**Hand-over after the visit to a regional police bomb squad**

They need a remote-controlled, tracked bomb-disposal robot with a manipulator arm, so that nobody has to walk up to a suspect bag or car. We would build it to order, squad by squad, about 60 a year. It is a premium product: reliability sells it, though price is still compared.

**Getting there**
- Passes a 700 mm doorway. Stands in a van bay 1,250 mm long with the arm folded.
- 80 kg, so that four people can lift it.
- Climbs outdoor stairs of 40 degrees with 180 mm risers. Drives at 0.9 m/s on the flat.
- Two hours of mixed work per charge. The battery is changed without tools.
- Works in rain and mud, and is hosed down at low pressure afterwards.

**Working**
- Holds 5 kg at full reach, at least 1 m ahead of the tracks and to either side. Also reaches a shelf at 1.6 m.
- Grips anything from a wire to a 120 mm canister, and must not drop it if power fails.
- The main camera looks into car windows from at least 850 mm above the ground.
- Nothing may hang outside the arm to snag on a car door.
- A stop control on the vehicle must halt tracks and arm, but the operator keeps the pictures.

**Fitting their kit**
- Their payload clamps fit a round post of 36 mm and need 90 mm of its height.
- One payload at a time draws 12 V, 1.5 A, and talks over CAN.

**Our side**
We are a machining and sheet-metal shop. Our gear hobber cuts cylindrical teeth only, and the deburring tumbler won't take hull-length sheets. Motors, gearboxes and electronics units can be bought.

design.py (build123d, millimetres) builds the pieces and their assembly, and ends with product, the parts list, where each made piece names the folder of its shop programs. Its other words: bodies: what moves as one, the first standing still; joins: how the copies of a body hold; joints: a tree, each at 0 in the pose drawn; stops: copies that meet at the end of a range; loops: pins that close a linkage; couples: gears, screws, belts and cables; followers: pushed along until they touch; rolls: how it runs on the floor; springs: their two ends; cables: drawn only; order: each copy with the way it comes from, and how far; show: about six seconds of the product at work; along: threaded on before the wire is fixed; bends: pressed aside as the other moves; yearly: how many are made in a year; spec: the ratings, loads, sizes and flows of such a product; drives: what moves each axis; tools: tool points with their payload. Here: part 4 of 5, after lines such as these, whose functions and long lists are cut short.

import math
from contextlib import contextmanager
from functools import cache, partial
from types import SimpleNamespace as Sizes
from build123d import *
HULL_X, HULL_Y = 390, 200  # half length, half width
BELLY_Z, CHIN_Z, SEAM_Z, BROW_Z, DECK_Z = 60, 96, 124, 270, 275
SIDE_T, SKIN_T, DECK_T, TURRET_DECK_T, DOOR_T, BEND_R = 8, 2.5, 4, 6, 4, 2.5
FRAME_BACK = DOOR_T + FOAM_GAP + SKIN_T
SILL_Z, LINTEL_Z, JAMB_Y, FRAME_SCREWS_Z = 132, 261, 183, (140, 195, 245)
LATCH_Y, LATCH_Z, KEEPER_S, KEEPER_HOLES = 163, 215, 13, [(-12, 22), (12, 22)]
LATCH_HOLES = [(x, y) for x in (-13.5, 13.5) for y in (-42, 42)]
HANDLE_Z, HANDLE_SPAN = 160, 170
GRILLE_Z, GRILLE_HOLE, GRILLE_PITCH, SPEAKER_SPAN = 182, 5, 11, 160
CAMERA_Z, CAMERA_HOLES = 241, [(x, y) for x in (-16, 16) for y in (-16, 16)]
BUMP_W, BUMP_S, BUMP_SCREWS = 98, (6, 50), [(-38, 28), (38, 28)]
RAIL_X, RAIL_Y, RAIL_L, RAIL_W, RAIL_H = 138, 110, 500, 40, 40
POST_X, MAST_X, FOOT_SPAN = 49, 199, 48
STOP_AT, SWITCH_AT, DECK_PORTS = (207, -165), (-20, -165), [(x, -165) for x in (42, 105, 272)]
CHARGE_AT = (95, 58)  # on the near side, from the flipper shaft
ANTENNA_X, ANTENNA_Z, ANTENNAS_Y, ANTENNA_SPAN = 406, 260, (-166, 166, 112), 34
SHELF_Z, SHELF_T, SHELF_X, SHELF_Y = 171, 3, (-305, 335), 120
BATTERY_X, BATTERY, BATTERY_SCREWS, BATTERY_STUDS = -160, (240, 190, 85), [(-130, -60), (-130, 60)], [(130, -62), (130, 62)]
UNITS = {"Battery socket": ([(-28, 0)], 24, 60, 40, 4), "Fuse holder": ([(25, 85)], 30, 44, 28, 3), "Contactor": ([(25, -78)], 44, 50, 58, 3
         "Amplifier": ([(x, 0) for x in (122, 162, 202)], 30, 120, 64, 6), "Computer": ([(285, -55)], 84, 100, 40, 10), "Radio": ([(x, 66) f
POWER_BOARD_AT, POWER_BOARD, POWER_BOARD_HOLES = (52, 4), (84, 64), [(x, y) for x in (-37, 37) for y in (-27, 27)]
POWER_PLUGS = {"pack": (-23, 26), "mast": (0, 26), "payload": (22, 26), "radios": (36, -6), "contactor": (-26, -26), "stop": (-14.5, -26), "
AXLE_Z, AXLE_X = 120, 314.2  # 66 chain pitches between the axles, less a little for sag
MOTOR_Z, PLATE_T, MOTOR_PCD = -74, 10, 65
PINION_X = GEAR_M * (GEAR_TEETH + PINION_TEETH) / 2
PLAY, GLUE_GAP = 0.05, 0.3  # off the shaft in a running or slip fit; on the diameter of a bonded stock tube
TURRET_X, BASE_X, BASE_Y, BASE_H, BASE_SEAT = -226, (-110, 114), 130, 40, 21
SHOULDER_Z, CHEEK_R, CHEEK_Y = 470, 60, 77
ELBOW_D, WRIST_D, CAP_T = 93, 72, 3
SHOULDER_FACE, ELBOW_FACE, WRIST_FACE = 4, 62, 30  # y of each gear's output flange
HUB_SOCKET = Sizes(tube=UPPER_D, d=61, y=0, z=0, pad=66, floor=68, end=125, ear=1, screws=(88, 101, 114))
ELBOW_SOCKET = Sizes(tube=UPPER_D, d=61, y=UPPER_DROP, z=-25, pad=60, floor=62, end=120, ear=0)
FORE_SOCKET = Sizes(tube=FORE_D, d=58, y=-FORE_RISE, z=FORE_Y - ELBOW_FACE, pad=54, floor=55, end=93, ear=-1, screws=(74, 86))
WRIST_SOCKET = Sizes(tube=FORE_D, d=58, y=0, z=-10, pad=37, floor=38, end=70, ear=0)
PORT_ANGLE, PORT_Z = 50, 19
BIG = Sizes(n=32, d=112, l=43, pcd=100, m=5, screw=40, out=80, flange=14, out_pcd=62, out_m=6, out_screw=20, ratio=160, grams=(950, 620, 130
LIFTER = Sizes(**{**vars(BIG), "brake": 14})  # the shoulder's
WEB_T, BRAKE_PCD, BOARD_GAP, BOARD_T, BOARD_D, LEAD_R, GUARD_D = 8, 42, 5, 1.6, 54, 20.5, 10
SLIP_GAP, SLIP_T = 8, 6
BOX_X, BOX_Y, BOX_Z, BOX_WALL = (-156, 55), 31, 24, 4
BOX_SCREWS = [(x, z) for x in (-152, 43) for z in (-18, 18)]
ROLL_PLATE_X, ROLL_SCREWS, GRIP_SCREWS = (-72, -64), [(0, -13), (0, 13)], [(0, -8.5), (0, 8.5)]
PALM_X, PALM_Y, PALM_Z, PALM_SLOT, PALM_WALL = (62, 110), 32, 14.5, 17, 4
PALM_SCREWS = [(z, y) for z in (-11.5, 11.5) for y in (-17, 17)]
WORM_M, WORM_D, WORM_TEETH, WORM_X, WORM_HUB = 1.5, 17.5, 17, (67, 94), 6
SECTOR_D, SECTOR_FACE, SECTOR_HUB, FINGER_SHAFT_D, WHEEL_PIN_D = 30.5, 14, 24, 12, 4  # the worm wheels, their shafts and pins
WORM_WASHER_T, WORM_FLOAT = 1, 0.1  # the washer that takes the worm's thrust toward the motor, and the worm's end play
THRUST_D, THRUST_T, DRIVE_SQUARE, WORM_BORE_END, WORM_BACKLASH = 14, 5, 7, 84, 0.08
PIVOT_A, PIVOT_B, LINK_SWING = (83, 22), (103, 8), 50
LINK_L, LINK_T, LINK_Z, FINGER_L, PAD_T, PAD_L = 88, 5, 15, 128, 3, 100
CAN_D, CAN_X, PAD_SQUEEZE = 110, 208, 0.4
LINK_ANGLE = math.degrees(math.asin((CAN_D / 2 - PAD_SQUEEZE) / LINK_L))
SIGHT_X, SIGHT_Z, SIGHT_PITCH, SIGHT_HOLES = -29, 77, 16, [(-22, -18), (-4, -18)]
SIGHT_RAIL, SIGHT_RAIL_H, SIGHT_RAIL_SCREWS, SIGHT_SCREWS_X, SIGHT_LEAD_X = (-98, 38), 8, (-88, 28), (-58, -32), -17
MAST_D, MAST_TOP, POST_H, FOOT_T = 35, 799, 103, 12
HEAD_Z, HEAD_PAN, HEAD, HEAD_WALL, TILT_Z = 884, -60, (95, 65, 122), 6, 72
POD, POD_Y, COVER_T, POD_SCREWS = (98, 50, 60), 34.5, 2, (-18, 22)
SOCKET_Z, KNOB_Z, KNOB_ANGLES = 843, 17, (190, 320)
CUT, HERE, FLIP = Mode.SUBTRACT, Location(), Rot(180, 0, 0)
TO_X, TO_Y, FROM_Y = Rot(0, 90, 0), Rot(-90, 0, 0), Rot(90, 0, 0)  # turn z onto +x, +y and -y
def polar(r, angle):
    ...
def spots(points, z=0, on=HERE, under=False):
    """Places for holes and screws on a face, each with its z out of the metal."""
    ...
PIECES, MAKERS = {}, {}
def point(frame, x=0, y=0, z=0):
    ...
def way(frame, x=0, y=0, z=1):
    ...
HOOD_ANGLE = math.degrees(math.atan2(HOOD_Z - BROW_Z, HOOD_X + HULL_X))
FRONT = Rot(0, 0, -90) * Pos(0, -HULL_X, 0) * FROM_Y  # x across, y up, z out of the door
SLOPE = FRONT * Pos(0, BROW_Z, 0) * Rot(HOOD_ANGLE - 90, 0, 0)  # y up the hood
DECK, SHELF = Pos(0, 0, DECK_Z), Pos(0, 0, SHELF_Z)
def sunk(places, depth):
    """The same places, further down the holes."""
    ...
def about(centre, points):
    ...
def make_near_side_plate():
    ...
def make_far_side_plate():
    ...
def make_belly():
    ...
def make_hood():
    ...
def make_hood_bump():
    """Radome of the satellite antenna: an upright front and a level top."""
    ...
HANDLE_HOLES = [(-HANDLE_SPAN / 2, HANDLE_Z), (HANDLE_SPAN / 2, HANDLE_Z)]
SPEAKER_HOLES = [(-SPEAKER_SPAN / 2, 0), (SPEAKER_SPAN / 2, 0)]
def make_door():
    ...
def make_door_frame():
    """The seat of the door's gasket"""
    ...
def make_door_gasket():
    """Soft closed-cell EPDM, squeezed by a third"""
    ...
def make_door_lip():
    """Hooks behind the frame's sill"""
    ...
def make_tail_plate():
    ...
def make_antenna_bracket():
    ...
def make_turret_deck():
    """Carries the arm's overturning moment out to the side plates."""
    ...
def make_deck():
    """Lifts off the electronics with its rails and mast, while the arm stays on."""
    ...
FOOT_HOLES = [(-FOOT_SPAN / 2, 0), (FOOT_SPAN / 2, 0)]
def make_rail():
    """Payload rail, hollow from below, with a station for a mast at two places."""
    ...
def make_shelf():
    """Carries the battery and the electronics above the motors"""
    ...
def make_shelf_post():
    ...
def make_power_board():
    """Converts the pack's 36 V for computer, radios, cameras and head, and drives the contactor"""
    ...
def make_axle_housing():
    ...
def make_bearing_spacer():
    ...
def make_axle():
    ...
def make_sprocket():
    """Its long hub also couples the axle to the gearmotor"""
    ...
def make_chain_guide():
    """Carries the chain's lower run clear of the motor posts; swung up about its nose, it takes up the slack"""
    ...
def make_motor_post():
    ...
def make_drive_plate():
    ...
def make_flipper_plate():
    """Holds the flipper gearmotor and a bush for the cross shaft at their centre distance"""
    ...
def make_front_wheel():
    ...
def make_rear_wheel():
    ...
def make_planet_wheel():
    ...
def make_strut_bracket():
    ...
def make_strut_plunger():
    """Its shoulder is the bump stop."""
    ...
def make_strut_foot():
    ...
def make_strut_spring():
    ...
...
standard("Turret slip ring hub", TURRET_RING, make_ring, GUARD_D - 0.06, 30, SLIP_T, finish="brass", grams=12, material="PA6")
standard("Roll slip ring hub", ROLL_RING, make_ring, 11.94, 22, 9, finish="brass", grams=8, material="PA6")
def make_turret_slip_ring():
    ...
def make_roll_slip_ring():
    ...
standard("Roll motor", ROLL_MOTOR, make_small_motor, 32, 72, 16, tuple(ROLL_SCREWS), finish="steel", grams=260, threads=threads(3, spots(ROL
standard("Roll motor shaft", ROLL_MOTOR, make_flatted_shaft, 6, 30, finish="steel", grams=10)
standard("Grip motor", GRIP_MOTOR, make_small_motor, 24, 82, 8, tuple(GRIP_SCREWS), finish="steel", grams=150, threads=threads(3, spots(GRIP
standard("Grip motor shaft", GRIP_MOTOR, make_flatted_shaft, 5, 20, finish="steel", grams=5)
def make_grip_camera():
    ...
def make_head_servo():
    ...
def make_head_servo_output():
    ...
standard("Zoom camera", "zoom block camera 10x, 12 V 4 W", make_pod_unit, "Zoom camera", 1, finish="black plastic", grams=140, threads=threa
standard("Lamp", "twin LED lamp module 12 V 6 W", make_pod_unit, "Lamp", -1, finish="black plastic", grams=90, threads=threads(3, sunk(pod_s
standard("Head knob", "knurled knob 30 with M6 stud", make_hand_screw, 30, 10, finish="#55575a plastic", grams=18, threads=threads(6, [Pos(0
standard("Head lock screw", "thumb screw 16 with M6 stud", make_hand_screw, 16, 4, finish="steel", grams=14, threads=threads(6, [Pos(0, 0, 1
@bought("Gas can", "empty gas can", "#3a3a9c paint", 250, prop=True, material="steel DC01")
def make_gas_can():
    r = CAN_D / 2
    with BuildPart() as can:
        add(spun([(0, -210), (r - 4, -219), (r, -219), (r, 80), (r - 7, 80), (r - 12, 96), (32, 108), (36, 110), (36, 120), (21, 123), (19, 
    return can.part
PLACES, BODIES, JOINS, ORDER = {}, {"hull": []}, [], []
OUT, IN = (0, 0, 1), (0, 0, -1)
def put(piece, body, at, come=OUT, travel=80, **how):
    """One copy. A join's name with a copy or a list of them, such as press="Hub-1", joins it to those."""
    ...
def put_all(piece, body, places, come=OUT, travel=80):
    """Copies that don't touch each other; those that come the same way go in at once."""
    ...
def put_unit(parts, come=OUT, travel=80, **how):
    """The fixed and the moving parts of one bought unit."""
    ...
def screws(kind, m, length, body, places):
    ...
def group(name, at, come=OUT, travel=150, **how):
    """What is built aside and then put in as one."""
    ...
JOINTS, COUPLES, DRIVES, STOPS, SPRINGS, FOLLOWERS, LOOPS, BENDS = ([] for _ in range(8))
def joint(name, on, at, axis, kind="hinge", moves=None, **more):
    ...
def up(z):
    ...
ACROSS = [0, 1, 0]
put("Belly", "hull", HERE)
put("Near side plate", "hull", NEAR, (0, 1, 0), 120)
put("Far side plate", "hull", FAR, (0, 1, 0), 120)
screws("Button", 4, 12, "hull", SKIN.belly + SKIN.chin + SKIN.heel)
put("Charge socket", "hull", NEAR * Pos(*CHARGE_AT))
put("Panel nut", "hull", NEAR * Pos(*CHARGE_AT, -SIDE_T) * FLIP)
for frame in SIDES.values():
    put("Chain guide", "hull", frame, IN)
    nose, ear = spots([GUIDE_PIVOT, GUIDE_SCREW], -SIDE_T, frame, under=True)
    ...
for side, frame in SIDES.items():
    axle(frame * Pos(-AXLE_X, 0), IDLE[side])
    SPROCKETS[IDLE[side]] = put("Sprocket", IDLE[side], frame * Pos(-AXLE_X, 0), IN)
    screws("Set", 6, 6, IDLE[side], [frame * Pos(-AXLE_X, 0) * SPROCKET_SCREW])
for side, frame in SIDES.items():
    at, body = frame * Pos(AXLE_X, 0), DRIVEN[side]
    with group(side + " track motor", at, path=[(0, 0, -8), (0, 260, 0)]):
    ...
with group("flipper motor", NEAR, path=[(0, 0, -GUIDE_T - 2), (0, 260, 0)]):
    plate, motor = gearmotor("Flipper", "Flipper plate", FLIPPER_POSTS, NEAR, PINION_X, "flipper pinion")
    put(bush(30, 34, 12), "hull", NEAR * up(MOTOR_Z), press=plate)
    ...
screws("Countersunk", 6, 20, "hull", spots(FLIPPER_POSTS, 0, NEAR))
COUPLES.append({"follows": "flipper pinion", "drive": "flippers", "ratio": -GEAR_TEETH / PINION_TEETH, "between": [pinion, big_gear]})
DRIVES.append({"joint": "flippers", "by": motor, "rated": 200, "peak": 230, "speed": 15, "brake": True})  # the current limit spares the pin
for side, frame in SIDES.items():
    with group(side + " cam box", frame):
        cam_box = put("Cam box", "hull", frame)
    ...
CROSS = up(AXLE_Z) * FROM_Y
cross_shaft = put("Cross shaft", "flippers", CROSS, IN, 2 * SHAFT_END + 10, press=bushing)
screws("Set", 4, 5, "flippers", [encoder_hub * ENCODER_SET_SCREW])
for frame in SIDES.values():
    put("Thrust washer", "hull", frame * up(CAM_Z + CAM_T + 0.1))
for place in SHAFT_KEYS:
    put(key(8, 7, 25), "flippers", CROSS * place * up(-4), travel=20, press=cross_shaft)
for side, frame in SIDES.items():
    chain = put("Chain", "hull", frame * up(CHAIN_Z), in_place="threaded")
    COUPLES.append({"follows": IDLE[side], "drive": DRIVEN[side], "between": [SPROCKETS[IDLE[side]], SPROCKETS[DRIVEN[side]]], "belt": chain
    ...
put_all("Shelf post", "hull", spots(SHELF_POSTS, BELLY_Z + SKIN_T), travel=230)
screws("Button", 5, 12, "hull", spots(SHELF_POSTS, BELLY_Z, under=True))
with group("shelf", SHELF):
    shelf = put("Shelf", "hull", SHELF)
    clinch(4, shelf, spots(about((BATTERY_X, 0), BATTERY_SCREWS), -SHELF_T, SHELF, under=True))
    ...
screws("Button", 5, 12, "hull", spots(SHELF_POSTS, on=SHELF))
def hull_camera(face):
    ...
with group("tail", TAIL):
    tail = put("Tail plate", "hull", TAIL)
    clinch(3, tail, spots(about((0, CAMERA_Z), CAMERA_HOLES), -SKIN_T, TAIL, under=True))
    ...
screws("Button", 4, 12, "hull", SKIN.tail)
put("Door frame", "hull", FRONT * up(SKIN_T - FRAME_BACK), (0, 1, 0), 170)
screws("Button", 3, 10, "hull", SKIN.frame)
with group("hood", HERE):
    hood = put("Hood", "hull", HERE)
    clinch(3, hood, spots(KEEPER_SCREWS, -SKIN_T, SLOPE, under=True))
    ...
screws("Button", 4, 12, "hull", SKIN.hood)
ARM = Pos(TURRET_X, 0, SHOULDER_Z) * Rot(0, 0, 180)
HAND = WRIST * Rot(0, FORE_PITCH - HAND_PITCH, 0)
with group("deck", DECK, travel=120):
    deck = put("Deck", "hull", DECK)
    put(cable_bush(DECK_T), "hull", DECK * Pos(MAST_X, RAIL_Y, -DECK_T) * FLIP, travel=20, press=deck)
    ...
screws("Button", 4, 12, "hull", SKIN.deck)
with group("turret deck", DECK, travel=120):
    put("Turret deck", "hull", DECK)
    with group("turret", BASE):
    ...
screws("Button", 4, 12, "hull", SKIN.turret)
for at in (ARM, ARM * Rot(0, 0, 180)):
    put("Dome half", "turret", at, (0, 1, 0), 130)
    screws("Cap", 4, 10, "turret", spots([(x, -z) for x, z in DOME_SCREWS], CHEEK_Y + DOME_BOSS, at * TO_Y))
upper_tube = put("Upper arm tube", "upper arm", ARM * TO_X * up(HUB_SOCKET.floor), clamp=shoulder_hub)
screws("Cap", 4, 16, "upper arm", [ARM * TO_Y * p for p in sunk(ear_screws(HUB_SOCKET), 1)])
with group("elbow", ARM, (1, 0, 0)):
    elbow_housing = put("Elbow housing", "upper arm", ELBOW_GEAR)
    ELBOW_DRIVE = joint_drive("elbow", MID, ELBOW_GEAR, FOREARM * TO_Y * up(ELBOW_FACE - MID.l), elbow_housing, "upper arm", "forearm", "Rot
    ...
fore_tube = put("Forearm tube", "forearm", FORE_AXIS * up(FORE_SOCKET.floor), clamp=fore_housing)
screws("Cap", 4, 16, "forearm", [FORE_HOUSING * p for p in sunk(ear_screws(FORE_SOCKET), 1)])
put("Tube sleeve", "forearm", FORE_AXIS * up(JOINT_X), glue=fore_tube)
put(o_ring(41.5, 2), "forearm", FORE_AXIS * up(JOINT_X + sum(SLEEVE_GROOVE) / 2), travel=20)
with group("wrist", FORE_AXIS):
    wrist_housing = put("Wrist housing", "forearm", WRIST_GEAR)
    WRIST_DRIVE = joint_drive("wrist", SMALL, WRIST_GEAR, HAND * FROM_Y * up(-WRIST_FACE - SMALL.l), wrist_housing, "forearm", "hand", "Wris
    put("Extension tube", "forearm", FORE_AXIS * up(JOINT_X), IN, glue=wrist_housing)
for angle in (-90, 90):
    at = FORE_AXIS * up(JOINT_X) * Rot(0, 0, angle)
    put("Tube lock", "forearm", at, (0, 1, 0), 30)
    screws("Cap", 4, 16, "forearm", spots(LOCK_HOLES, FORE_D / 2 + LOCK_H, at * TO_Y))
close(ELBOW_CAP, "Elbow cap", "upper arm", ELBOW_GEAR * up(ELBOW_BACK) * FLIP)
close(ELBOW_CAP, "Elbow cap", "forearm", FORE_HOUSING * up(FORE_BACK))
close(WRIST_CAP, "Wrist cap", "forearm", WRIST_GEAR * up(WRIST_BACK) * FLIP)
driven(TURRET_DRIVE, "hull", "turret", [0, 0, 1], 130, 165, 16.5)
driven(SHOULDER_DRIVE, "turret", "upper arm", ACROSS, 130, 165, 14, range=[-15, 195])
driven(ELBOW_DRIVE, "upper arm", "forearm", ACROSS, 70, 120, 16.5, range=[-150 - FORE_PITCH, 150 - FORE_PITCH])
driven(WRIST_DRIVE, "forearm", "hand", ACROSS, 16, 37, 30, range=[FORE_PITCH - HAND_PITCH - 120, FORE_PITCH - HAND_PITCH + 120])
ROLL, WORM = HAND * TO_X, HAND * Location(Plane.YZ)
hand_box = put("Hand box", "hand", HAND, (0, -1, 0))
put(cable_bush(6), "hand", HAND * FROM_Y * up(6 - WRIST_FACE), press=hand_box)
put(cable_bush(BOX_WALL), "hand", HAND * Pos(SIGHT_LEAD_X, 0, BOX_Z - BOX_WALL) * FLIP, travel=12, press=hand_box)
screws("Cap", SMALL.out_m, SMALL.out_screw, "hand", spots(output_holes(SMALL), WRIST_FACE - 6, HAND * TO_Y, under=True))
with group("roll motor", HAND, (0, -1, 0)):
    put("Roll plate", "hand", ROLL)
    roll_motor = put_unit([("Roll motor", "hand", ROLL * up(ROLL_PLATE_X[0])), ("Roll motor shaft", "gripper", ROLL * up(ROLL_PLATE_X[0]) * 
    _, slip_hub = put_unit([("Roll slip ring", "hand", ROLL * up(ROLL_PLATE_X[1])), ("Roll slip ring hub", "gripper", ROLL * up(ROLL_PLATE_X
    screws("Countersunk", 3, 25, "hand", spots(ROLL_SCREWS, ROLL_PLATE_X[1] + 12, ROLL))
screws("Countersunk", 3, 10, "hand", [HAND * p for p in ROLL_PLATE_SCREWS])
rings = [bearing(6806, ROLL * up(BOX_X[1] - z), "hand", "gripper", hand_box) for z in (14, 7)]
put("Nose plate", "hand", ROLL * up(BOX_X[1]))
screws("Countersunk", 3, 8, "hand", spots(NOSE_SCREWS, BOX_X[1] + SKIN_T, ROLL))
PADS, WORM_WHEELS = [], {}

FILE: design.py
with group("gripper", ROLL):
    put("Palm", "gripper", HAND)
    grip_motor = put_unit([("Grip motor", "gripper", ROLL * up(PALM_X[0])), ("Grip motor shaft", "worm", WORM * up(PALM_X[0]))], IN)
    screws("Countersunk", 3, 10, "gripper", spots(GRIP_SCREWS, PALM_X[0] + PALM_WALL, ROLL))
    put("Worm washer", "gripper", WORM * up(WORM_X[0] - WORM_WASHER_T), travel=50)
    worm = put("Worm", "worm", WORM, glue=grip_motor[1])
    screws("Set", 3, 3, "worm", [WORM * WORM_SCREW * up(-0.5)])
    put_unit([("Thrust bearing race", "worm", WORM * up(WORM_X[1])), ("Thrust bearing washer", "gripper", WORM * up(WORM_X[1] + THRUST_T - 1))])
    put("Worm block", "gripper", HAND, (1, 0, 0))
    screws("Countersunk", 3, 10, "gripper", spots(WORM_BLOCK_SCREW, PALM_Z, HAND))
    put("Roll spindle", "gripper", ROLL, IN, 100, press=rings + [slip_hub])
    screws("Countersunk", 3, 10, "gripper", spots(PALM_SCREWS, PALM_X[0] - 3.5, ROLL, under=True))
    for side, half, over in (("near", HAND, HERE), ("far", HAND * FLIP, Rot(0, 180, 0))):  # turning a wheel over moves its teeth by half a pitch
        crank, idler, finger = side + " drive link", side + " idler link", side + " finger"
        root, idle, reach = half * Pos(*PIVOT_A), half * Pos(*PIVOT_B), Pos(*polar(LINK_L, LINK_ANGLE))
        shaft_at = root * Rot(0, 0, LINK_ANGLE)
        wheel_at = shaft_at * PIN_TURN * over
        WORM_WHEELS[side] = put("Worm wheel", crank, wheel_at, way(wheel_at.inverse() * root, 0, 1, 0), 50)
        pins = [put("Finger shaft", crank, shaft_at), put(dowel(5, 40), idler, idle * up(-20))]
        put("Wheel pin", crank, shaft_at * PIN_TURN * WHEEL_PIN * up(-SECTOR_HUB), travel=35, press=WORM_WHEELS[side])
        for z, come in ((-LINK_Z - LINK_T, IN), (LINK_Z, OUT)):
            links = [put(piece, body, at * up(z) * Rot(0, 0, LINK_ANGLE), come, press=pins[k::2]) for k, (piece, body, at) in enumerate((("Drive link", crank, root), ("Idler link", idler, idle)))]
            if come == IN:
                pins += [put(dowel(5, 40), body, at * reach * up(-20), press=link_name) for body, at, link_name in zip((crank, idler), (root, idle), links)]
                tip = put("Finger", finger, root * reach)
                PADS.append(put("Finger pad", finger, root * reach * Pos(FINGER_L - 2 - PAD_L / 2, FINGER_FACE) * FROM_Y, travel=30, glue=tip))
        joint("grip" if side == "near" else crank, "gripper", root, way(half), moves=crank, range=[-LINK_ANGLE, LINK_SWING - LINK_ANGLE])
        joint(idler, "gripper", idle, way(half))
        joint(finger, crank, root * reach, way(half))
        LOOPS.append({"between": [idler, finger], "at": point(idle * reach), "axis": way(half)})
put("Snap ring", "gripper", ROLL * up(BOX_X[1] - 15.5), in_place="opened", snap="Roll spindle-1")
screws("Set", 5, 5, "gripper", [ROLL * SPINDLE_SCREW * up(-0.5)])
put("Hand cover", "hand", HAND * HAND_COVER)
screws("Button", 2.5, 6, "hand", spots(BOX_SCREWS, on=HAND * HAND_COVER))
sight_rail = put("Sight rail", "hand", HAND * up(BOX_Z))
RAIL_TOP = HAND * up(BOX_Z + SIGHT_RAIL_H)
screws("Countersunk", 4, 12, "hand", spots([(x, 0) for x in SIGHT_RAIL_SCREWS], on=RAIL_TOP))
put("Lead sleeve", "hand", RAIL_TOP * Pos(SIGHT_LEAD_X, 0), travel=20, glue=sight_rail)
put("Sight bracket", "hand", RAIL_TOP)
screws("Button", 4, 8, "hand", spots([(x, 0) for x in SIGHT_SCREWS_X], COVER_T, RAIL_TOP))
put("Grip camera", "hand", RAIL_TOP * SIGHT)
screws("Button", 3, 6, "hand", [RAIL_TOP * SIGHT * p for p in sunk(SIGHT_SCREWS, -COVER_T)])
joint("wrist roll", "hand", HAND, way(ROLL), moves="gripper")
joint("worm", "gripper", HAND, way(ROLL))
COUPLES += [{"follows": "worm", "drive": "grip", "ratio": -WORM_TEETH, "between": [worm, WORM_WHEELS["near"]]},
            {"follows": "far drive link", "drive": "worm", "ratio": -1 / WORM_TEETH, "between": [WORM_WHEELS["far"], worm]}]
DRIVES += [{"joint": "wrist roll", "by": roll_motor, "rated": 4, "peak": 6, "speed": 60, "brake": True}, {"joint": "grip", "by": grip_motor, "rated": 16, "peak": 20, "speed": 10, "brake": True}]

# ---- Mast, head, antennas and door
MAST, POST = Pos(MAST_X, RAIL_Y, DECK_Z + RAIL_H), Pos(POST_X, -RAIL_Y, DECK_Z + RAIL_H)
for at, piece in ((POST, "Tool post"), (MAST, "Mast tube")):
    foot = put("Mast foot", "hull", at)
    screws("Cap", 5, 20, "hull", spots(FOOT_HOLES, FOOT_T, at))
    mast = put(piece, "hull", at * up(FOOT_T), glue=foot)
put("Mast neck", "hull", Pos(MAST_X, RAIL_Y, MAST_TOP), glue=mast)
SOCKET, PAN = Pos(MAST_X, RAIL_Y, SOCKET_Z), Pos(MAST_X, RAIL_Y, HEAD_Z) * Rot(0, 0, HEAD_PAN)
TILT = PAN * up(TILT_Z)
with group("head", PAN):
    put("Head case", "head", PAN)
    pan_servo = put_unit([("Head servo", "head", PAN * PAN_FACE * up(-HEAD_WALL)), ("Head servo output", "hull", SOCKET * up(SOCKET_H + 8) * Rot(0, 180, 0))], path=[(0, 0, -10), (0, 80, 0)])
    screws("Countersunk", 3, 12, "head", spots(SERVO_HOLES, on=PAN * PAN_FACE))
    put("Head socket", "hull", SOCKET, IN)
    screws("Cap", 3, 16, "hull", spots(SERVO_OUT_HOLES, SOCKET_H - 8, SOCKET, under=True))
    at = PAN * TILT_FACE * up(-HEAD_WALL)
    tilt_servo = put_unit([("Head servo", "head", at), ("Head servo output", "pods", at)], IN)
    screws("Countersunk", 3, 12, "head", spots(SERVO_HOLES, HEAD_WALL, at))
    tilt_shaft = put("Tilt shaft", "pods", TILT * TO_Y, IN, glue=tilt_servo[1])
    put("Slot grommet", "pods", TILT * TO_Y * TILT_SLOT_AT, path=[(0, 0, 8), (70, 0, 0)], press=tilt_shaft)
    for end in (up(TILT_SHAFT_Y[0]) * FLIP, up(TILT_SHAFT_Y[1])):
        put(cable_bush(6, TILT_BORE), "pods", TILT * TO_Y * end, travel=30, press=tilt_shaft)
    head_cover = put("Head cover", "head", PAN * HEAD_SIDE)
    screws("Button", 2.5, 8, "head", spots(corner_screws(HEAD[0], HEAD[2]), on=PAN * HEAD_SIDE))
    put(bush(12, 14, 5), "head", TILT * FROM_Y * up(HEAD[1] / 2 - 3.5), press=head_cover)
    for piece, unit_name, at, down in (("Camera pod", "Zoom camera", TILT * TO_Y * up(POD_Y), 1), ("Lamp pod", "Lamp", TILT * FROM_Y * up(POD_Y), -1)):
        case = put(piece, "pods", at)
        if down < 0:
            screws("Set", 3, 6, "pods", [at * LAMP_SCREW])
        else:
            put(cable_bush(HEAD_WALL), "pods", at * up(HEAD_WALL), press=case)
            screws("Cap", 3, 12, "pods", spots(SERVO_OUT_HOLES, HEAD_WALL, at))
        put(unit_name, "pods", at, path=[(-5, 0, 0), (0, 0, 70)])
        screws("Countersunk", 3, 10, "pods", [at * p for p in pod_screws(down)])
        put("Pod cover", "pods", at * up(POD[1] + COVER_T))
        screws("Button", 2.5, 8, "pods", spots(corner_screws(POD[0], POD[2]), POD[1] + COVER_T, at))
for piece, place in zip(("Head knob", "Head lock screw"), KNOBS):
    put(piece, "hull", SOCKET * place * up(13 - PLAY - 22.5), travel=30)
joint("camera pan", "hull", PAN, [0, 0, 1], moves="head", range=[-180, 180])
joint("camera tilt", "head", TILT, way(TILT, 0, -1, 0), moves="pods", range=[-90, 90])
DRIVES += [{"joint": name, "by": servo, "rated": 2, "peak": 4, "speed": 45} for name, servo in (("camera pan", pan_servo), ("camera tilt", tilt_servo))]
for y, kind in zip(ANTENNAS_Y, ("Long", "Long", "Short")):
    put(kind + " antenna", "hull", Pos(ANTENNA_X, y, ANTENNA_Z + 18), travel=30)
put("Battery", "hull", SHELF * Pos(BATTERY_X, 0), (-1, 0, 0), 380)  # through the door
put_all("Thumb screw", "hull", spots(about((BATTERY_X, 0), BATTERY_SCREWS), 4, SHELF), travel=14)
with group("door", FRONT, (0, *polar(1, 15)), 100, turn={"at": [FRAME_BACK - HULL_X, 0, SILL_Z], "axis": ACROSS, "angle": -15}):
    door = put("Door", "hull", FRONT)
    put("Door gasket", "hull", FRONT * up(-DOOR_T), IN, glue=door)
    put("Handle", "hull", FRONT * Pos(0, HANDLE_Z))
    put_all("Lip spacer", "hull", spots(HANDLE_HOLES, -FRAME_BACK, FRONT), IN)
    put("Door lip", "hull", FRONT * up(-FRAME_BACK), IN)
    screws("Cap", 5, 20, "hull", spots(HANDLE_HOLES, -FRAME_BACK - SKIN_T, FRONT, under=True))
    put("Speaker", "hull", FRONT * Pos(0, GRILLE_Z + 6, -DOOR_T), IN)
    screws("Countersunk", 3, 10, "hull", spots(about((0, GRILLE_Z + 6), SPEAKER_HOLES), on=FRONT))
    hull_camera(FRONT)
for y in (-LATCH_Y, LATCH_Y):
    put("Latch", "hull", FRONT * Pos(y, LATCH_Z), (0, *polar(1, HOOD_ANGLE)), 40)
    screws("Button", 3, 8, "hull", spots(about((y, LATCH_Z), LATCH_HOLES), 3, FRONT))
for end in (CROSS, CROSS * FLIP):
    put("Shaft plug", "flippers", end * up(SHAFT_END), travel=20, press=cross_shaft)
put("Gas can", "near finger", HAND * Pos(CAN_X, 0), (1, 0, 0), 160)  # held only by the squeeze of the two pads


# ======== Cables

CABLES = []


def cable(d, *stops, finish="black rubber"):
    """A lead from corner to corner, each (body, point), with bends of a little over three diameters' radius."""
    corners = [Vector(*p) for _, p in stops]
    legs = [(b - a).normalized() for a, b in zip(corners, corners[1:])]
    through = [(stops[0][0], corners[0], legs[0])]
    for (body, _), corner, u, v in zip(stops[1:], corners[1:], legs, legs[1:]):
        back = 3.15 * d * math.tan(math.radians(u.get_angle(v)) / 2)
        through += [(body, corner - u * back, u), (body, corner + v * back, v)] if back > 0.01 else [(body, corner, u)]
    through.append((stops[-1][0], corners[-1], legs[-1]))
    CABLES.append({"d": d, "finish": finish, "through": [[body, [round(c, 2) for c in p], [round(c, 4) for c in along]] for body, p, along in through]})


def on(body, frame, *points):
    return [(body, point(frame, *p)) for p in points]


def socket(name, number, unit=0):
    centres, _, _, height, _ = UNITS[name]
    return centres[unit][0], centres[unit][1] + socket_row(name)[number], SHELF_Z + height - SOCKET_DEPTH


def plug(name):
    return *about(POWER_BOARD_AT, [POWER_PLUGS[name]])[0], SHELF_Z + BOARD_GAP + BOARD_T


def lead(d, start, z, *rest, **more):
    """Inside the hull: straight up or down from start to the level z, then by way of the rest. A pair (x, y) lies on that level."""
    cable(d, *on("hull", HERE, start, (*start[:2], z), *[p if len(p) == 3 else (*p, z) for p in rest]), **more)


def jumper(d, start, z, end, *via, **more):
    lead(d, start, z, *via, end[:2], end, **more)


# Power
RED = {"finish": "red plastic"}
jumper(6, socket("Battery socket", 2), 232, socket("Fuse holder", 0), **RED)
jumper(6, socket("Fuse holder", 1), 252, socket("Contactor", 2), **RED)
jumper(6, socket("Contactor", 1), 252, socket("Amplifier", 1), **RED)
jumper(6, socket("Battery socket", 1), 260, socket("Amplifier", 2))
for k in (0, 1):
    jumper(6, socket("Amplifier", 3 + k, k), 252, socket("Amplifier", 3 + k, k + 1))
    jumper(3, socket("Amplifier", 0, k + 1), 244 + 4 * k, socket("Amplifier", 1 if k else 0, k))
(switch_x, switch_y), (pack_x, pack_y, pack_z) = SWITCH_AT, plug("pack")
jumper(3, socket("Fuse holder", 2), 208, (switch_x - 3, switch_y, DECK_Z - 28), (-10, 100), (-10, -135), **RED)
jumper(3, (switch_x + 3, switch_y, DECK_Z - 28), 214, (pack_x - 3.5, pack_y, pack_z), (-4, -135), (-4, pack_y), **RED)
jumper(3, socket("Battery socket", 3), 222, (pack_x + 3.5, pack_y, pack_z))
jumper(4, socket("Contactor", 0), 243, plug("contactor"), (54, -62))
charge_x, charge_z = CHARGE_AT[0], AXLE_Z + CHARGE_AT[1]
lead(4, socket("Battery socket", 0), 226, (-28, -150), (charge_x, -150), (charge_x, -150, charge_z), (charge_x, 16 - HULL_Y, charge_z))
jumper(3, plug("stop"), 205, (*STOP_AT, DECK_Z - 28), (70, -60), (70, -140))

# Motors of the running gear
motor_end, motor_top = MOTOR_L - MOTOR_Z - HULL_Y, AXLE_Z + 20
for k, (x, side) in enumerate(((-AXLE_X, -1), (PINION_X, 1), (AXLE_X, 1))):
    y = side * (SHELF_Y + 6)
    lead(6, socket("Amplifier", 5, k), 258, *([(142, y)] if side < 0 else []), (x, y), (x, y, motor_top), (x, side * motor_end, motor_top))

# Computer, radios and sensors; the leads to the door, the decks and the mast have plugs and spare length, drawn taut
jumper(4, plug("computer"), 264, socket("Computer", 9))
jumper(3, socket("Computer", 4), 246, socket("Amplifier", 1, 2))
jumper(3, plug("radios"), 244, socket("Radio", 0), (88, 68), (230, 68))
jumper(3, socket("Computer", 8), 222, socket("Radio", 1), (250, -20))
jumper(3, socket("Radio", 2), 206, socket("Radio", 0, 1))
antenna_z = ANTENNA_Z - 6
for y, start in zip(ANTENNAS_Y, (socket("Radio", 1, 1), socket("Radio", 3), socket("Radio", 3, 1))):
    run = [(start[0], y)] if y > SHELF_Y else [(344, start[1]), (344, y)] if y < 0 else [(340, y)]
    lead(3, start, 232, *run, (360, y), (378, y, antenna_z), (ANTENNA_X, y, antenna_z), (ANTENNA_X, y, ANTENNA_Z + 6))
lead(3, socket("Computer", 7), CAMERA_Z, (336, -30), (336, 0), (HULL_X - 26, 0))
lead(3, socket("Computer", 3), CAMERA_Z, (240, -106), (-335, -106), (-335, 0), (26 - HULL_X, 0))
lead(3, socket("Computer", 2), 236, (240, -111), (-340, -111), (-340, -50, GRILLE_Z + 6), (SKIN_T + 22 - HULL_X, -50, GRILLE_Z + 6))
under_bump = point(SLOPE, 0, sum(BUMP_S) / 2, -22)
lead(3, socket("Computer", 1), 246, (240, -116), (under_bump[0], -116), (under_bump[0], -116, under_bump[2]), under_bump, point(SLOPE, 0, sum(BUMP_S) / 2))
encoder_y = 3.5 - MOTOR_Z - HULL_Y
lead(3, socket("Computer", 0), 231, (240, encoder_y), (-48, encoder_y), (-48, encoder_y, AXLE_Z), (-30, encoder_y, AXLE_Z))
ports = [(x, y, DECK_Z - 14) for x, y in DECK_PORTS]
jumper(3, plug("payload"), 220, (ports[0][0] - 3, *ports[0][1:]), (90, -125))
for a, b in zip(ports, ports[1:]):
    jumper(3, (a[0] + 3, *a[1:]), 238, (b[0] - 3, *b[1:]), *([(STOP_AT[0], -180)] if a[0] < STOP_AT[0] < b[0] else []))

# Mast and head
cable(4, *on("hull", HERE, plug("mast"), (*plug("mast")[:2], 250), (100, 80, 250), (MAST_X, RAIL_Y, 250), (MAST_X, RAIL_Y, MAST_TOP)), *on("head", PAN, (0, 0, 20), (0, 0, 46.5), (20, 0, 44)))
cable(2, *on("head", PAN, (-18, 0, 42), (-18, 0, TILT_Z - 13)))
for z, side in ((1.2, 1), (-1.2, -1)):
    cable(2, *on("head", TILT, (18, -9.5, z), (18, TILT_SLOT_Y, z)), *on("pods", TILT, (0, TILT_SLOT_Y, z), (0, side * (POD_Y + POD_MID - 19), z)))

# Arm: one bus runs from board to board through the guard tubes, as loose PTFE wires that twist along the tube; drawn as one cable


def board_face(size):
    return size.brake + BOARD_GAP + BOARD_T


RING_Z = PLATFORM_Z + board_face(BIG) + SLIP_GAP + SLIP_T / 2
lead(4, plug("arm"), 262, (-110, -22), (TURRET_X, 0), (TURRET_X, 0, RING_Z))
cable(3, *on("turret", TURRET_DRIVE.back, (22, 0, board_face(BIG) + SLIP_GAP), (22, 0, board_face(BIG))))
cable(3.5, *on("turret", Pos(TURRET_X, 0), (0, 25, RING_Z), (0, 102.5, RING_Z), (0, 102.5, SHOULDER_Z - 18)), *on("turret", SHOULDER_DRIVE.back, (0, 18, board_face(LIFTER))))
for drive, body in ((TURRET_DRIVE, "turret"), (SHOULDER_DRIVE, "turret"), (ELBOW_DRIVE, "upper arm"), (WRIST_DRIVE, "forearm")):
    brake_top = drive.size.brake
    cable(3, *on(body, drive.back, (0, -LEAD_R, -WEB_T), (0, -LEAD_R, brake_top + BOARD_GAP)))  # phases and Hall leads
    cable(1.5, *on(body, drive.back, (-LEAD_R, 0, brake_top), (-LEAD_R, 0, brake_top + BOARD_GAP)))  # brake


def into_guard(body, drive, d, x=0, y=0):
    """From a joint's board in a half turn into its guard tube."""
    r, face = 3.2 * d, board_face(drive.size)
    return on(body, drive.back, (x + 2 * r + 0.2, y, face), (x + 2 * r + 0.2, y, face + r), (x, y, face + r), (x, y, 0))


def onto_board(body, drive, socket, z):
    """Out of a tube, through its socket's floor to the edge of a joint's board."""
    end = web_back(drive.size) - drive.size.brake - BOARD_GAP + 1.8
    return on(body, drive.at, (socket.end + 40, socket.y, socket.z), (socket.floor + 20, socket.y, z), (socket.floor, socket.y, z), (25, socket.y, end))


cable(3.5, *into_guard("turret", SHOULDER_DRIVE, 3.5), *on("upper arm", ARM, (0, -10, 0), (0, HUB_WAY, 0), (HUB_SOCKET.end, HUB_WAY, 0)), *onto_board("upper arm", ELBOW_DRIVE, ELBOW_SOCKET, ELBOW_WAY))
cable(3.5, *into_guard("upper arm", ELBOW_DRIVE, 3.5, y=1), *on("forearm", FORE_HOUSING, (0, 0, -6), (0, 0, FORE_WAY), (22, FORE_SOCKET.y, FORE_WAY), (70, FORE_SOCKET.y, FORE_WAY), (130, FORE_SOCKET.y, FORE_SOCKET.z)),
      *onto_board("forearm", WRIST_DRIVE, WRIST_SOCKET, WRIST_WAY))
cable(2, *into_guard("upper arm", ELBOW_DRIVE, 2, y=-2.4), *on("forearm", FORE_HOUSING, (0, 2.6, -6), (0, 2.6, PORT_Z), (*polar(ELBOW_D / 2 - 8, PORT_ANGLE), PORT_Z)))
for z, rest in ((-2.2, [(-100, 19, -2.2), (-135, 16.2, -2.2)]), (0, [(-48, 19, 0), (-58, 18, 0)]),
                (2.2, [(SIGHT_LEAD_X, 19, 2.2), (SIGHT_LEAD_X, 11, 17), (SIGHT_LEAD_X, 0, 17), (SIGHT_LEAD_X, 0, SIGHT_Z - 27.3)])):  # round the spindle
    cable(2, *into_guard("forearm", WRIST_DRIVE, 2, y=-z), *on("hand", HAND, (0, WRIST_FACE + 4, z), (0, 19, z), *rest))
cable(2, *on("gripper", ROLL, (*SPINDLE_LEAD, ROLL_PLATE_X[1] + 10), (*SPINDLE_LEAD, -20)))


if __name__ == "__main__":
    assembly = Compound(children=[
        *[at * make_belly() for at in PLACES["Belly"]],  # Belly
        *[at * make_near_side_plate() for at in PLACES["Near side plate"]],  # Near side plate
        *[at * make_far_side_plate() for at in PLACES["Far side plate"]],  # Far side plate

        *[at * MAKERS["Button screw M4x12"]() for at in PLACES["Button screw M4x12"]],  # Button screw M4x12
        *[at * make_charge_socket() for at in PLACES["Charge socket"]],  # Charge socket
        *[at * make_panel_nut() for at in PLACES["Panel nut"]],  # Panel nut
        *[at * make_chain_guide() for at in PLACES["Chain guide"]],  # Chain guide
        *[at * MAKERS["Guide sleeve"]() for at in PLACES["Guide sleeve"]],  # Guide sleeve
        *[at * MAKERS["Heavy washer M6"]() for at in PLACES["Heavy washer M6"]],  # Heavy washer M6
        *[at * MAKERS["Cap screw M6x30"]() for at in PLACES["Cap screw M6x30"]],  # Cap screw M6x30
        *[at * make_axle_housing() for at in PLACES["Axle housing"]],  # Axle housing
        *[at * MAKERS["Shaft seal 30x42"]() for at in PLACES["Shaft seal 30x42"]],  # Shaft seal 30x42
        *[at * MAKERS["Bearing 6005 outer"]() for at in PLACES["Bearing 6005 outer"]],  # Bearing 6005 outer
        *[at * MAKERS["Bearing 6005 inner"]() for at in PLACES["Bearing 6005 inner"]],  # Bearing 6005 inner
        *[at * make_bearing_spacer() for at in PLACES["Bearing spacer"]],  # Bearing spacer
        *[at * make_axle() for at in PLACES["Axle"]],  # Axle
        *[at * MAKERS["Key 6x22"]() for at in PLACES["Key 6x22"]],  # Key 6x22
        *[at * MAKERS["Cap screw M5x16"]() for at in PLACES["Cap screw M5x16"]],  # Cap screw M5x16
        *[at * make_sprocket() for at in PLACES["Sprocket"]],  # Sprocket
        *[at * MAKERS["Set screw M6x6"]() for at in PLACES["Set screw M6x6"]],  # Set screw M6x6
        *[at * make_drive_plate() for at in PLACES["Drive plate"]],  # Drive plate
        *[at * make_motor_post() for at in PLACES["Motor post"]],  # Motor post
        *[at * MAKERS["Countersunk screw M6x20"]() for at in PLACES["Countersunk screw M6x20"]],  # Countersunk screw M6x20
        *[at * MAKERS["Track motor"]() for at in PLACES["Track motor"]],  # Track motor
        *[at * MAKERS["Track motor shaft"]() for at in PLACES["Track motor shaft"]],  # Track motor shaft
        *[at * make_flipper_plate() for at in PLACES["Flipper plate"]],  # Flipper plate
        *[at * MAKERS["Flipper motor"]() for at in PLACES["Flipper motor"]],  # Flipper motor
        *[at * MAKERS["Flipper motor shaft"]() for at in PLACES["Flipper motor shaft"]],  # Flipper motor shaft
        *[at * MAKERS["Bush 30x34x12"]() for at in PLACES["Bush 30x34x12"]],  # Bush 30x34x12
        *[at * make_flipper_encoder() for at in PLACES["Flipper encoder"]],  # Flipper encoder
        *[at * make_flipper_encoder_hub() for at in PLACES["Flipper encoder hub"]],  # Flipper encoder hub
        *[at * MAKERS["Cap screw M3x16"]() for at in PLACES["Cap screw M3x16"]],  # Cap screw M3x16
        *[at * make_flipper_pinion() for at in PLACES["Flipper pinion"]],  # Flipper pinion
        *[at * MAKERS["Heavy washer M8"]() for at in PLACES["Heavy washer M8"]],  # Heavy washer M8
        *[at * MAKERS["Button screw M8x16"]() for at in PLACES["Button screw M8x16"]],  # Button screw M8x16
        *[at * make_flipper_gear() for at in PLACES["Flipper gear"]],  # Flipper gear
        *[at * MAKERS["Keyless bushing"]() for at in PLACES["Keyless bushing"]],  # Keyless bushing
        *[at * make_cam_box() for at in PLACES["Cam box"]],  # Cam box
        *[at * MAKERS["Bush 30x36x60"]() for at in PLACES["Bush 30x36x60"]],  # Bush 30x36x60
        *[at * MAKERS["Shaft seal 30x40"]() for at in PLACES["Shaft seal 30x40"]],  # Shaft seal 30x40
        *[at * make_skid() for at in PLACES["Skid"]],  # Skid
        *[at * MAKERS["Cap screw M5x25"]() for at in PLACES["Cap screw M5x25"]],  # Cap screw M5x25
        *[at * MAKERS["Cap screw M6x40"]() for at in PLACES["Cap screw M6x40"]],  # Cap screw M6x40
        *[at * make_cam() for at in PLACES["Cam"]],  # Cam
        *[at * make_cross_shaft() for at in PLACES["Cross shaft"]],  # Cross shaft
        *[at * MAKERS["Set screw M4x5"]() for at in PLACES["Set screw M4x5"]],  # Set screw M4x5
        *[at * make_thrust_washer() for at in PLACES["Thrust washer"]],  # Thrust washer
        *[at * MAKERS["Key 8x25"]() for at in PLACES["Key 8x25"]],  # Key 8x25
        *[at * make_chain() for at in PLACES["Chain"]],  # Chain
        *[at * make_strut_foot() for at in PLACES["Strut foot"]],  # Strut foot
        *[at * make_strut_plunger() for at in PLACES["Strut plunger"]],  # Strut plunger
        *[at * make_strut_spring() for at in PLACES["Strut spring"]],  # Strut spring
        *[at * make_strut_bracket() for at in PLACES["Strut bracket"]],  # Strut bracket
        *[at * MAKERS["Bush 12x14x30"]() for at in PLACES["Bush 12x14x30"]],  # Bush 12x14x30
        *[at * MAKERS["Wide washer M6"]() for at in PLACES["Wide washer M6"]],  # Wide washer M6
        *[at * MAKERS["Button screw M6x10"]() for at in PLACES["Button screw M6x10"]],  # Button screw M6x10
        *[at * make_road_wheel() for at in PLACES["Road wheel"]],  # Road wheel
        *[at * MAKERS["Bearing 608 outer"]() for at in PLACES["Bearing 608 outer"]],  # Bearing 608 outer
        *[at * MAKERS["Bearing 608 inner"]() for at in PLACES["Bearing 608 inner"]],  # Bearing 608 inner
        *[at * MAKERS["Cap screw M8x35"]() for at in PLACES["Cap screw M8x35"]],  # Cap screw M8x35
        *[at * MAKERS["Cap screw M5x40"]() for at in PLACES["Cap screw M5x40"]],  # Cap screw M5x40
        *[at * make_rear_wheel() for at in PLACES["Rear wheel"]],  # Rear wheel
        *[at * MAKERS["Cap screw M5x20"]() for at in PLACES["Cap screw M5x20"]],  # Cap screw M5x20
        *[at * make_front_wheel() for at in PLACES["Front wheel"]],  # Front wheel
        *[at * make_crank() for at in PLACES["Crank"]],  # Crank
        *[at * MAKERS["Bush 16x18x30"]() for at in PLACES["Bush 16x18x30"]],  # Bush 16x18x30
        *[at * make_carriage() for at in PLACES["Carriage"]],  # Carriage
        *[at * make_roller_block() for at in PLACES["Roller block"]],  # Roller block
        *[at * make_yoke() for at in PLACES["Yoke"]],  # Yoke
        *[at * make_tension_spring() for at in PLACES["Tension spring"]],  # Tension spring
        *[at * make_slide_rod() for at in PLACES["Slide rod"]],  # Slide rod
        *[at * MAKERS["Dowel 3x20"]() for at in PLACES["Dowel 3x20"]],  # Dowel 3x20
        *[at * make_rod_end() for at in PLACES["Rod end"]],  # Rod end
        *[at * make_wheel_block() for at in PLACES["Wheel block"]],  # Wheel block
        *[at * make_nut() for at in PLACES["Nut M10"]],  # Nut M10
        *[at * make_crank_cover() for at in PLACES["Crank cover"]],  # Crank cover
        *[at * MAKERS["Button screw M2.5x8"]() for at in PLACES["Button screw M2.5x8"]],  # Button screw M2.5x8
        *[at * make_cam_roller_stud() for at in PLACES["Cam roller stud"]],  # Cam roller stud
        *[at * MAKERS["Cam roller"]() for at in PLACES["Cam roller"]],  # Cam roller
        *[at * make_planet_wheel() for at in PLACES["Planet wheel"]],  # Planet wheel
        *[at * MAKERS["Bearing 6903 outer"]() for at in PLACES["Bearing 6903 outer"]],  # Bearing 6903 outer
        *[at * MAKERS["Bearing 6903 inner"]() for at in PLACES["Bearing 6903 inner"]],  # Bearing 6903 inner
        *[at * make_wheel_sleeve() for at in PLACES["Wheel sleeve"]],  # Wheel sleeve
        *[at * MAKERS["Washer M10"]() for at in PLACES["Washer M10"]],  # Washer M10
        *[at * MAKERS["Cap screw M10x55"]() for at in PLACES["Cap screw M10x55"]],  # Cap screw M10x55
        *[at * MAKERS["Set screw M6x12"]() for at in PLACES["Set screw M6x12"]],  # Set screw M6x12
        *[at * make_track() for at in PLACES["Track"]],  # Track
        *[at * make_shelf_post() for at in PLACES["Shelf post"]],  # Shelf post
        *[at * MAKERS["Button screw M5x12"]() for at in PLACES["Button screw M5x12"]],  # Button screw M5x12
        *[at * make_shelf() for at in PLACES["Shelf"]],  # Shelf
        *[at * MAKERS["Clinch nut M4"]() for at in PLACES["Clinch nut M4"]],  # Clinch nut M4
        *[at * MAKERS["Spacer 5"]() for at in PLACES["Spacer 5"]],  # Spacer 5
        *[at * MAKERS["Wide washer M3"]() for at in PLACES["Wide washer M3"]],  # Wide washer M3
        *[at * MAKERS["Cap screw M3x10"]() for at in PLACES["Cap screw M3x10"]],  # Cap screw M3x10
        *[at * MAKERS["Battery socket"]() for at in PLACES["Battery socket"]],  # Battery socket
        *[at * MAKERS["Cap screw M3x6"]() for at in PLACES["Cap screw M3x6"]],  # Cap screw M3x6
        *[at * MAKERS["Fuse holder"]() for at in PLACES["Fuse holder"]],  # Fuse holder
        *[at * MAKERS["Contactor"]() for at in PLACES["Contactor"]],  # Contactor
        *[at * MAKERS["Amplifier"]() for at in PLACES["Amplifier"]],  # Amplifier
        *[at * MAKERS["Computer"]() for at in PLACES["Computer"]],  # Computer
        *[at * MAKERS["Radio"]() for at in PLACES["Radio"]],  # Radio
        *[at * make_power_board() for at in PLACES["Power board"]],  # Power board
        *[at * MAKERS["Cap screw M3x12"]() for at in PLACES["Cap screw M3x12"]],  # Cap screw M3x12
        *[at * make_tail_plate() for at in PLACES["Tail plate"]],  # Tail plate
        *[at * MAKERS["Clinch nut M3"]() for at in PLACES["Clinch nut M3"]],  # Clinch nut M3
        *[at * make_hull_camera() for at in PLACES["Hull camera"]],  # Hull camera
        *[at * MAKERS["Button screw M3x8"]() for at in PLACES["Button screw M3x8"]],  # Button screw M3x8
        *[at * MAKERS["Cable bush 12x2.5"]() for at in PLACES["Cable bush 12x2.5"]],  # Cable bush 12x2.5
        *[at * make_antenna_bracket() for at in PLACES["Antenna bracket"]],  # Antenna bracket
        *[at * make_door_frame() for at in PLACES["Door frame"]],  # Door frame
        *[at * MAKERS["Button screw M3x10"]() for at in PLACES["Button screw M3x10"]],  # Button screw M3x10
        *[at * make_hood() for at in PLACES["Hood"]],  # Hood
        *[at * make_latch_keeper() for at in PLACES["Latch keeper"]],  # Latch keeper
        *[at * MAKERS["Button screw M3x6"]() for at in PLACES["Button screw M3x6"]],  # Button screw M3x6
        *[at * make_satellite_antenna() for at in PLACES["Satellite antenna"]],  # Satellite antenna
        *[at * make_hood_bump() for at in PLACES["Hood bump"]],  # Hood bump
        *[at * make_tapping_screw() for at in PLACES["Tapping screw"]],  # Tapping screw
        *[at * make_deck() for at in PLACES["Deck"]],  # Deck
        *[at * MAKERS["Cable bush 12x4"]() for at in PLACES["Cable bush 12x4"]],  # Cable bush 12x4
        *[at * make_stop_button() for at in PLACES["Stop button"]],  # Stop button
        *[at * make_main_switch() for at in PLACES["Main switch"]],  # Main switch
        *[at * make_payload_socket() for at in PLACES["Payload socket"]],  # Payload socket
        *[at * make_rail() for at in PLACES["Rail"]],  # Rail
        *[at * MAKERS["Cable bush 12x8"]() for at in PLACES["Cable bush 12x8"]],  # Cable bush 12x8
        *[at * make_turret_deck() for at in PLACES["Turret deck"]],  # Turret deck
        *[at * make_turret_body() for at in PLACES["Turret body"]],  # Turret body
        *[at * MAKERS["Bearing 6802 outer"]() for at in PLACES["Bearing 6802 outer"]],  # Bearing 6802 outer
        *[at * MAKERS["Bearing 6802 inner"]() for at in PLACES["Bearing 6802 inner"]],  # Bearing 6802 inner
        *[at * MAKERS["Stator 68"]() for at in PLACES["Stator 68"]],  # Stator 68
        *[at * MAKERS["Gear case 32"]() for at in PLACES["Gear case 32"]],  # Gear case 32
        *[at * MAKERS["Flexspline 32"]() for at in PLACES["Flexspline 32"]],  # Flexspline 32
        *[at * MAKERS["Wave generator 32"]() for at in PLACES["Wave generator 32"]],  # Wave generator 32
        *[at * make_rotor_shaft() for at in PLACES["Rotor shaft"]],  # Rotor shaft
        *[at * MAKERS["Rotor 68"]() for at in PLACES["Rotor 68"]],  # Rotor 68
        *[at * make_turret_guard_tube() for at in PLACES["Turret guard tube"]],  # Turret guard tube
        *[at * MAKERS["Brake 7"]() for at in PLACES["Brake 7"]],  # Brake 7
        *[at * MAKERS["Brake disc 7"]() for at in PLACES["Brake disc 7"]],  # Brake disc 7
        *[at * MAKERS["Output angle ring"]() for at in PLACES["Output angle ring"]],  # Output angle ring
        *[at * make_joint_board() for at in PLACES["Joint board"]],  # Joint board
        *[at * MAKERS["Spacer 8"]() for at in PLACES["Spacer 8"]],  # Spacer 8
        *[at * make_turret_slip_ring() for at in PLACES["Turret slip ring"]],  # Turret slip ring
        *[at * MAKERS["Turret slip ring hub"]() for at in PLACES["Turret slip ring hub"]],  # Turret slip ring hub
        *[at * MAKERS["Cap screw M3x35"]() for at in PLACES["Cap screw M3x35"]],  # Cap screw M3x35
        *[at * make_turret_lid() for at in PLACES["Turret lid"]],  # Turret lid
        *[at * MAKERS["Cap screw M4x16"]() for at in PLACES["Cap screw M4x16"]],  # Cap screw M4x16
        *[at * MAKERS["Dowel 5x14"]() for at in PLACES["Dowel 5x14"]],  # Dowel 5x14
        *[at * make_diamond_pin() for at in PLACES["Diamond pin"]],  # Diamond pin
        *[at * make_drive_cheek() for at in PLACES["Drive cheek"]],  # Drive cheek
        *[at * make_shoulder_rotor_shaft() for at in PLACES["Shoulder rotor shaft"]],  # Shoulder rotor shaft
        *[at * make_shoulder_guard_tube() for at in PLACES["Shoulder guard tube"]],  # Shoulder guard tube
        *[at * MAKERS["Brake 14"]() for at in PLACES["Brake 14"]],  # Brake 14
        *[at * MAKERS["Brake disc 14"]() for at in PLACES["Brake disc 14"]],  # Brake disc 14
        *[at * MAKERS["Cap screw M3x25"]() for at in PLACES["Cap screw M3x25"]],  # Cap screw M3x25
        *[at * make_shoulder_hub() for at in PLACES["Shoulder hub"]],  # Shoulder hub
        *[at * MAKERS["Cap screw M6x20"]() for at in PLACES["Cap screw M6x20"]],  # Cap screw M6x20
        *[at * make_idle_cheek() for at in PLACES["Idle cheek"]],  # Idle cheek
        *[at * MAKERS["Bearing 6808 outer"]() for at in PLACES["Bearing 6808 outer"]],  # Bearing 6808 outer

        *[at * MAKERS["Bearing 6808 inner"]() for at in PLACES["Bearing 6808 inner"]],  # Bearing 6808 inner
        *[at * make_turret_base() for at in PLACES["Turret base"]],  # Turret base
        *[at * MAKERS["Cap screw M6x16"]() for at in PLACES["Cap screw M6x16"]],  # Cap screw M6x16
        *[at * make_dome_half() for at in PLACES["Dome half"]],  # Dome half
        *[at * MAKERS["Cap screw M4x10"]() for at in PLACES["Cap screw M4x10"]],  # Cap screw M4x10
        *[at * make_upper_arm_tube() for at in PLACES["Upper arm tube"]],  # Upper arm tube
        *[at * make_elbow_housing() for at in PLACES["Elbow housing"]],  # Elbow housing
        *[at * MAKERS["Gear case 25"]() for at in PLACES["Gear case 25"]],  # Gear case 25
        *[at * MAKERS["Flexspline 25"]() for at in PLACES["Flexspline 25"]],  # Flexspline 25
        *[at * MAKERS["Wave generator 25"]() for at in PLACES["Wave generator 25"]],  # Wave generator 25
        *[at * make_elbow_guard_tube() for at in PLACES["Elbow guard tube"]],  # Elbow guard tube
        *[at * MAKERS["Cap screw M4x35"]() for at in PLACES["Cap screw M4x35"]],  # Cap screw M4x35
        *[at * MAKERS["Cap screw M3x20"]() for at in PLACES["Cap screw M3x20"]],  # Cap screw M3x20
        *[at * make_forearm_housing() for at in PLACES["Forearm housing"]],  # Forearm housing
        *[at * make_tool_socket() for at in PLACES["Tool socket"]],  # Tool socket
        *[at * make_forearm_tube() for at in PLACES["Forearm tube"]],  # Forearm tube
        *[at * make_tube_sleeve() for at in PLACES["Tube sleeve"]],  # Tube sleeve
        *[at * MAKERS["O-ring 41.5x2"]() for at in PLACES["O-ring 41.5x2"]],  # O-ring 41.5x2
        *[at * make_wrist_housing() for at in PLACES["Wrist housing"]],  # Wrist housing
        *[at * MAKERS["Stator 46"]() for at in PLACES["Stator 46"]],  # Stator 46
        *[at * MAKERS["Gear case 17"]() for at in PLACES["Gear case 17"]],  # Gear case 17
        *[at * MAKERS["Flexspline 17"]() for at in PLACES["Flexspline 17"]],  # Flexspline 17
        *[at * MAKERS["Wave generator 17"]() for at in PLACES["Wave generator 17"]],  # Wave generator 17
        *[at * make_wrist_rotor_shaft() for at in PLACES["Wrist rotor shaft"]],  # Wrist rotor shaft
        *[at * MAKERS["Rotor 46"]() for at in PLACES["Rotor 46"]],  # Rotor 46
        *[at * make_wrist_guard_tube() for at in PLACES["Wrist guard tube"]],  # Wrist guard tube
        *[at * make_extension_tube() for at in PLACES["Extension tube"]],  # Extension tube
        *[at * make_tube_lock() for at in PLACES["Tube lock"]],  # Tube lock
        *[at * make_elbow_cap() for at in PLACES["Elbow cap"]],  # Elbow cap
        *[at * MAKERS["O-ring 77.5x1.5"]() for at in PLACES["O-ring 77.5x1.5"]],  # O-ring 77.5x1.5
        *[at * make_wrist_cap() for at in PLACES["Wrist cap"]],  # Wrist cap
        *[at * MAKERS["O-ring 59.5x1.5"]() for at in PLACES["O-ring 59.5x1.5"]],  # O-ring 59.5x1.5
        *[at * make_hand_box() for at in PLACES["Hand box"]],  # Hand box
        *[at * MAKERS["Cable bush 12x6"]() for at in PLACES["Cable bush 12x6"]],  # Cable bush 12x6
        *[at * MAKERS["Cap screw M4x12"]() for at in PLACES["Cap screw M4x12"]],  # Cap screw M4x12
        *[at * make_roll_plate() for at in PLACES["Roll plate"]],  # Roll plate
        *[at * MAKERS["Roll motor"]() for at in PLACES["Roll motor"]],  # Roll motor
        *[at * MAKERS["Roll motor shaft"]() for at in PLACES["Roll motor shaft"]],  # Roll motor shaft
        *[at * make_roll_slip_ring() for at in PLACES["Roll slip ring"]],  # Roll slip ring
        *[at * MAKERS["Roll slip ring hub"]() for at in PLACES["Roll slip ring hub"]],  # Roll slip ring hub
        *[at * MAKERS["Countersunk screw M3x25"]() for at in PLACES["Countersunk screw M3x25"]],  # Countersunk screw M3x25
        *[at * MAKERS["Countersunk screw M3x10"]() for at in PLACES["Countersunk screw M3x10"]],  # Countersunk screw M3x10
        *[at * MAKERS["Bearing 6806 outer"]() for at in PLACES["Bearing 6806 outer"]],  # Bearing 6806 outer
        *[at * MAKERS["Bearing 6806 inner"]() for at in PLACES["Bearing 6806 inner"]],  # Bearing 6806 inner
        *[at * make_nose_plate() for at in PLACES["Nose plate"]],  # Nose plate
        *[at * MAKERS["Countersunk screw M3x8"]() for at in PLACES["Countersunk screw M3x8"]],  # Countersunk screw M3x8
        *[at * make_palm() for at in PLACES["Palm"]],  # Palm
        *[at * MAKERS["Grip motor"]() for at in PLACES["Grip motor"]],  # Grip motor
        *[at * MAKERS["Grip motor shaft"]() for at in PLACES["Grip motor shaft"]],  # Grip motor shaft
        *[at * MAKERS["Worm washer"]() for at in PLACES["Worm washer"]],  # Worm washer
        *[at * make_worm() for at in PLACES["Worm"]],  # Worm
        *[at * MAKERS["Set screw M3x3"]() for at in PLACES["Set screw M3x3"]],  # Set screw M3x3
        *[at * MAKERS["Thrust bearing race"]() for at in PLACES["Thrust bearing race"]],  # Thrust bearing race
        *[at * MAKERS["Thrust bearing washer"]() for at in PLACES["Thrust bearing washer"]],  # Thrust bearing washer
        *[at * make_worm_block() for at in PLACES["Worm block"]],  # Worm block
        *[at * make_roll_spindle() for at in PLACES["Roll spindle"]],  # Roll spindle
        *[at * make_worm_wheel() for at in PLACES["Worm wheel"]],  # Worm wheel
        *[at * make_finger_shaft() for at in PLACES["Finger shaft"]],  # Finger shaft
        *[at * MAKERS["Dowel 5x40"]() for at in PLACES["Dowel 5x40"]],  # Dowel 5x40
        *[at * MAKERS["Wheel pin"]() for at in PLACES["Wheel pin"]],  # Wheel pin
        *[at * make_drive_link() for at in PLACES["Drive link"]],  # Drive link
        *[at * make_idler_link() for at in PLACES["Idler link"]],  # Idler link
        *[at * make_finger() for at in PLACES["Finger"]],  # Finger
        *[at * make_finger_pad() for at in PLACES["Finger pad"]],  # Finger pad
        *[at * MAKERS["Snap ring"]() for at in PLACES["Snap ring"]],  # Snap ring
        *[at * MAKERS["Set screw M5x5"]() for at in PLACES["Set screw M5x5"]],  # Set screw M5x5
        *[at * make_hand_cover() for at in PLACES["Hand cover"]],  # Hand cover
        *[at * MAKERS["Button screw M2.5x6"]() for at in PLACES["Button screw M2.5x6"]],  # Button screw M2.5x6
        *[at * make_sight_rail() for at in PLACES["Sight rail"]],  # Sight rail
        *[at * make_lead_sleeve() for at in PLACES["Lead sleeve"]],  # Lead sleeve
        *[at * MAKERS["Countersunk screw M4x12"]() for at in PLACES["Countersunk screw M4x12"]],  # Countersunk screw M4x12
        *[at * make_sight_bracket() for at in PLACES["Sight bracket"]],  # Sight bracket
        *[at * MAKERS["Button screw M4x8"]() for at in PLACES["Button screw M4x8"]],  # Button screw M4x8
        *[at * make_grip_camera() for at in PLACES["Grip camera"]],  # Grip camera
        *[at * make_mast_foot() for at in PLACES["Mast foot"]],  # Mast foot
        *[at * make_tool_post() for at in PLACES["Tool post"]],  # Tool post
        *[at * make_mast_tube() for at in PLACES["Mast tube"]],  # Mast tube
        *[at * make_mast_neck() for at in PLACES["Mast neck"]],  # Mast neck
        *[at * make_head_case() for at in PLACES["Head case"]],  # Head case
        *[at * make_head_servo() for at in PLACES["Head servo"]],  # Head servo
        *[at * make_head_servo_output() for at in PLACES["Head servo output"]],  # Head servo output
        *[at * MAKERS["Countersunk screw M3x12"]() for at in PLACES["Countersunk screw M3x12"]],  # Countersunk screw M3x12
        *[at * make_head_socket() for at in PLACES["Head socket"]],  # Head socket
        *[at * make_tilt_shaft() for at in PLACES["Tilt shaft"]],  # Tilt shaft
        *[at * make_slot_grommet() for at in PLACES["Slot grommet"]],  # Slot grommet
        *[at * MAKERS["Cable bush 9x6"]() for at in PLACES["Cable bush 9x6"]],  # Cable bush 9x6
        *[at * make_head_cover() for at in PLACES["Head cover"]],  # Head cover
        *[at * MAKERS["Bush 12x14x5"]() for at in PLACES["Bush 12x14x5"]],  # Bush 12x14x5
        *[at * make_camera_pod() for at in PLACES["Camera pod"]],  # Camera pod
        *[at * MAKERS["Zoom camera"]() for at in PLACES["Zoom camera"]],  # Zoom camera
        *[at * make_pod_cover() for at in PLACES["Pod cover"]],  # Pod cover
        *[at * make_lamp_pod() for at in PLACES["Lamp pod"]],  # Lamp pod
        *[at * MAKERS["Set screw M3x6"]() for at in PLACES["Set screw M3x6"]],  # Set screw M3x6
        *[at * MAKERS["Lamp"]() for at in PLACES["Lamp"]],  # Lamp
        *[at * MAKERS["Head knob"]() for at in PLACES["Head knob"]],  # Head knob
        *[at * MAKERS["Head lock screw"]() for at in PLACES["Head lock screw"]],  # Head lock screw
        *[at * make_long_antenna() for at in PLACES["Long antenna"]],  # Long antenna
        *[at * make_short_antenna() for at in PLACES["Short antenna"]],  # Short antenna
        *[at * make_battery() for at in PLACES["Battery"]],  # Battery
        *[at * make_thumb_screw() for at in PLACES["Thumb screw"]],  # Thumb screw
        *[at * make_door() for at in PLACES["Door"]],  # Door
        *[at * make_door_gasket() for at in PLACES["Door gasket"]],  # Door gasket
        *[at * make_handle() for at in PLACES["Handle"]],  # Handle
        *[at * MAKERS["Lip spacer"]() for at in PLACES["Lip spacer"]],  # Lip spacer
        *[at * make_door_lip() for at in PLACES["Door lip"]],  # Door lip
        *[at * make_speaker() for at in PLACES["Speaker"]],  # Speaker
        *[at * make_latch() for at in PLACES["Latch"]],  # Latch
        *[at * make_shaft_plug() for at in PLACES["Shaft plug"]],  # Shaft plug
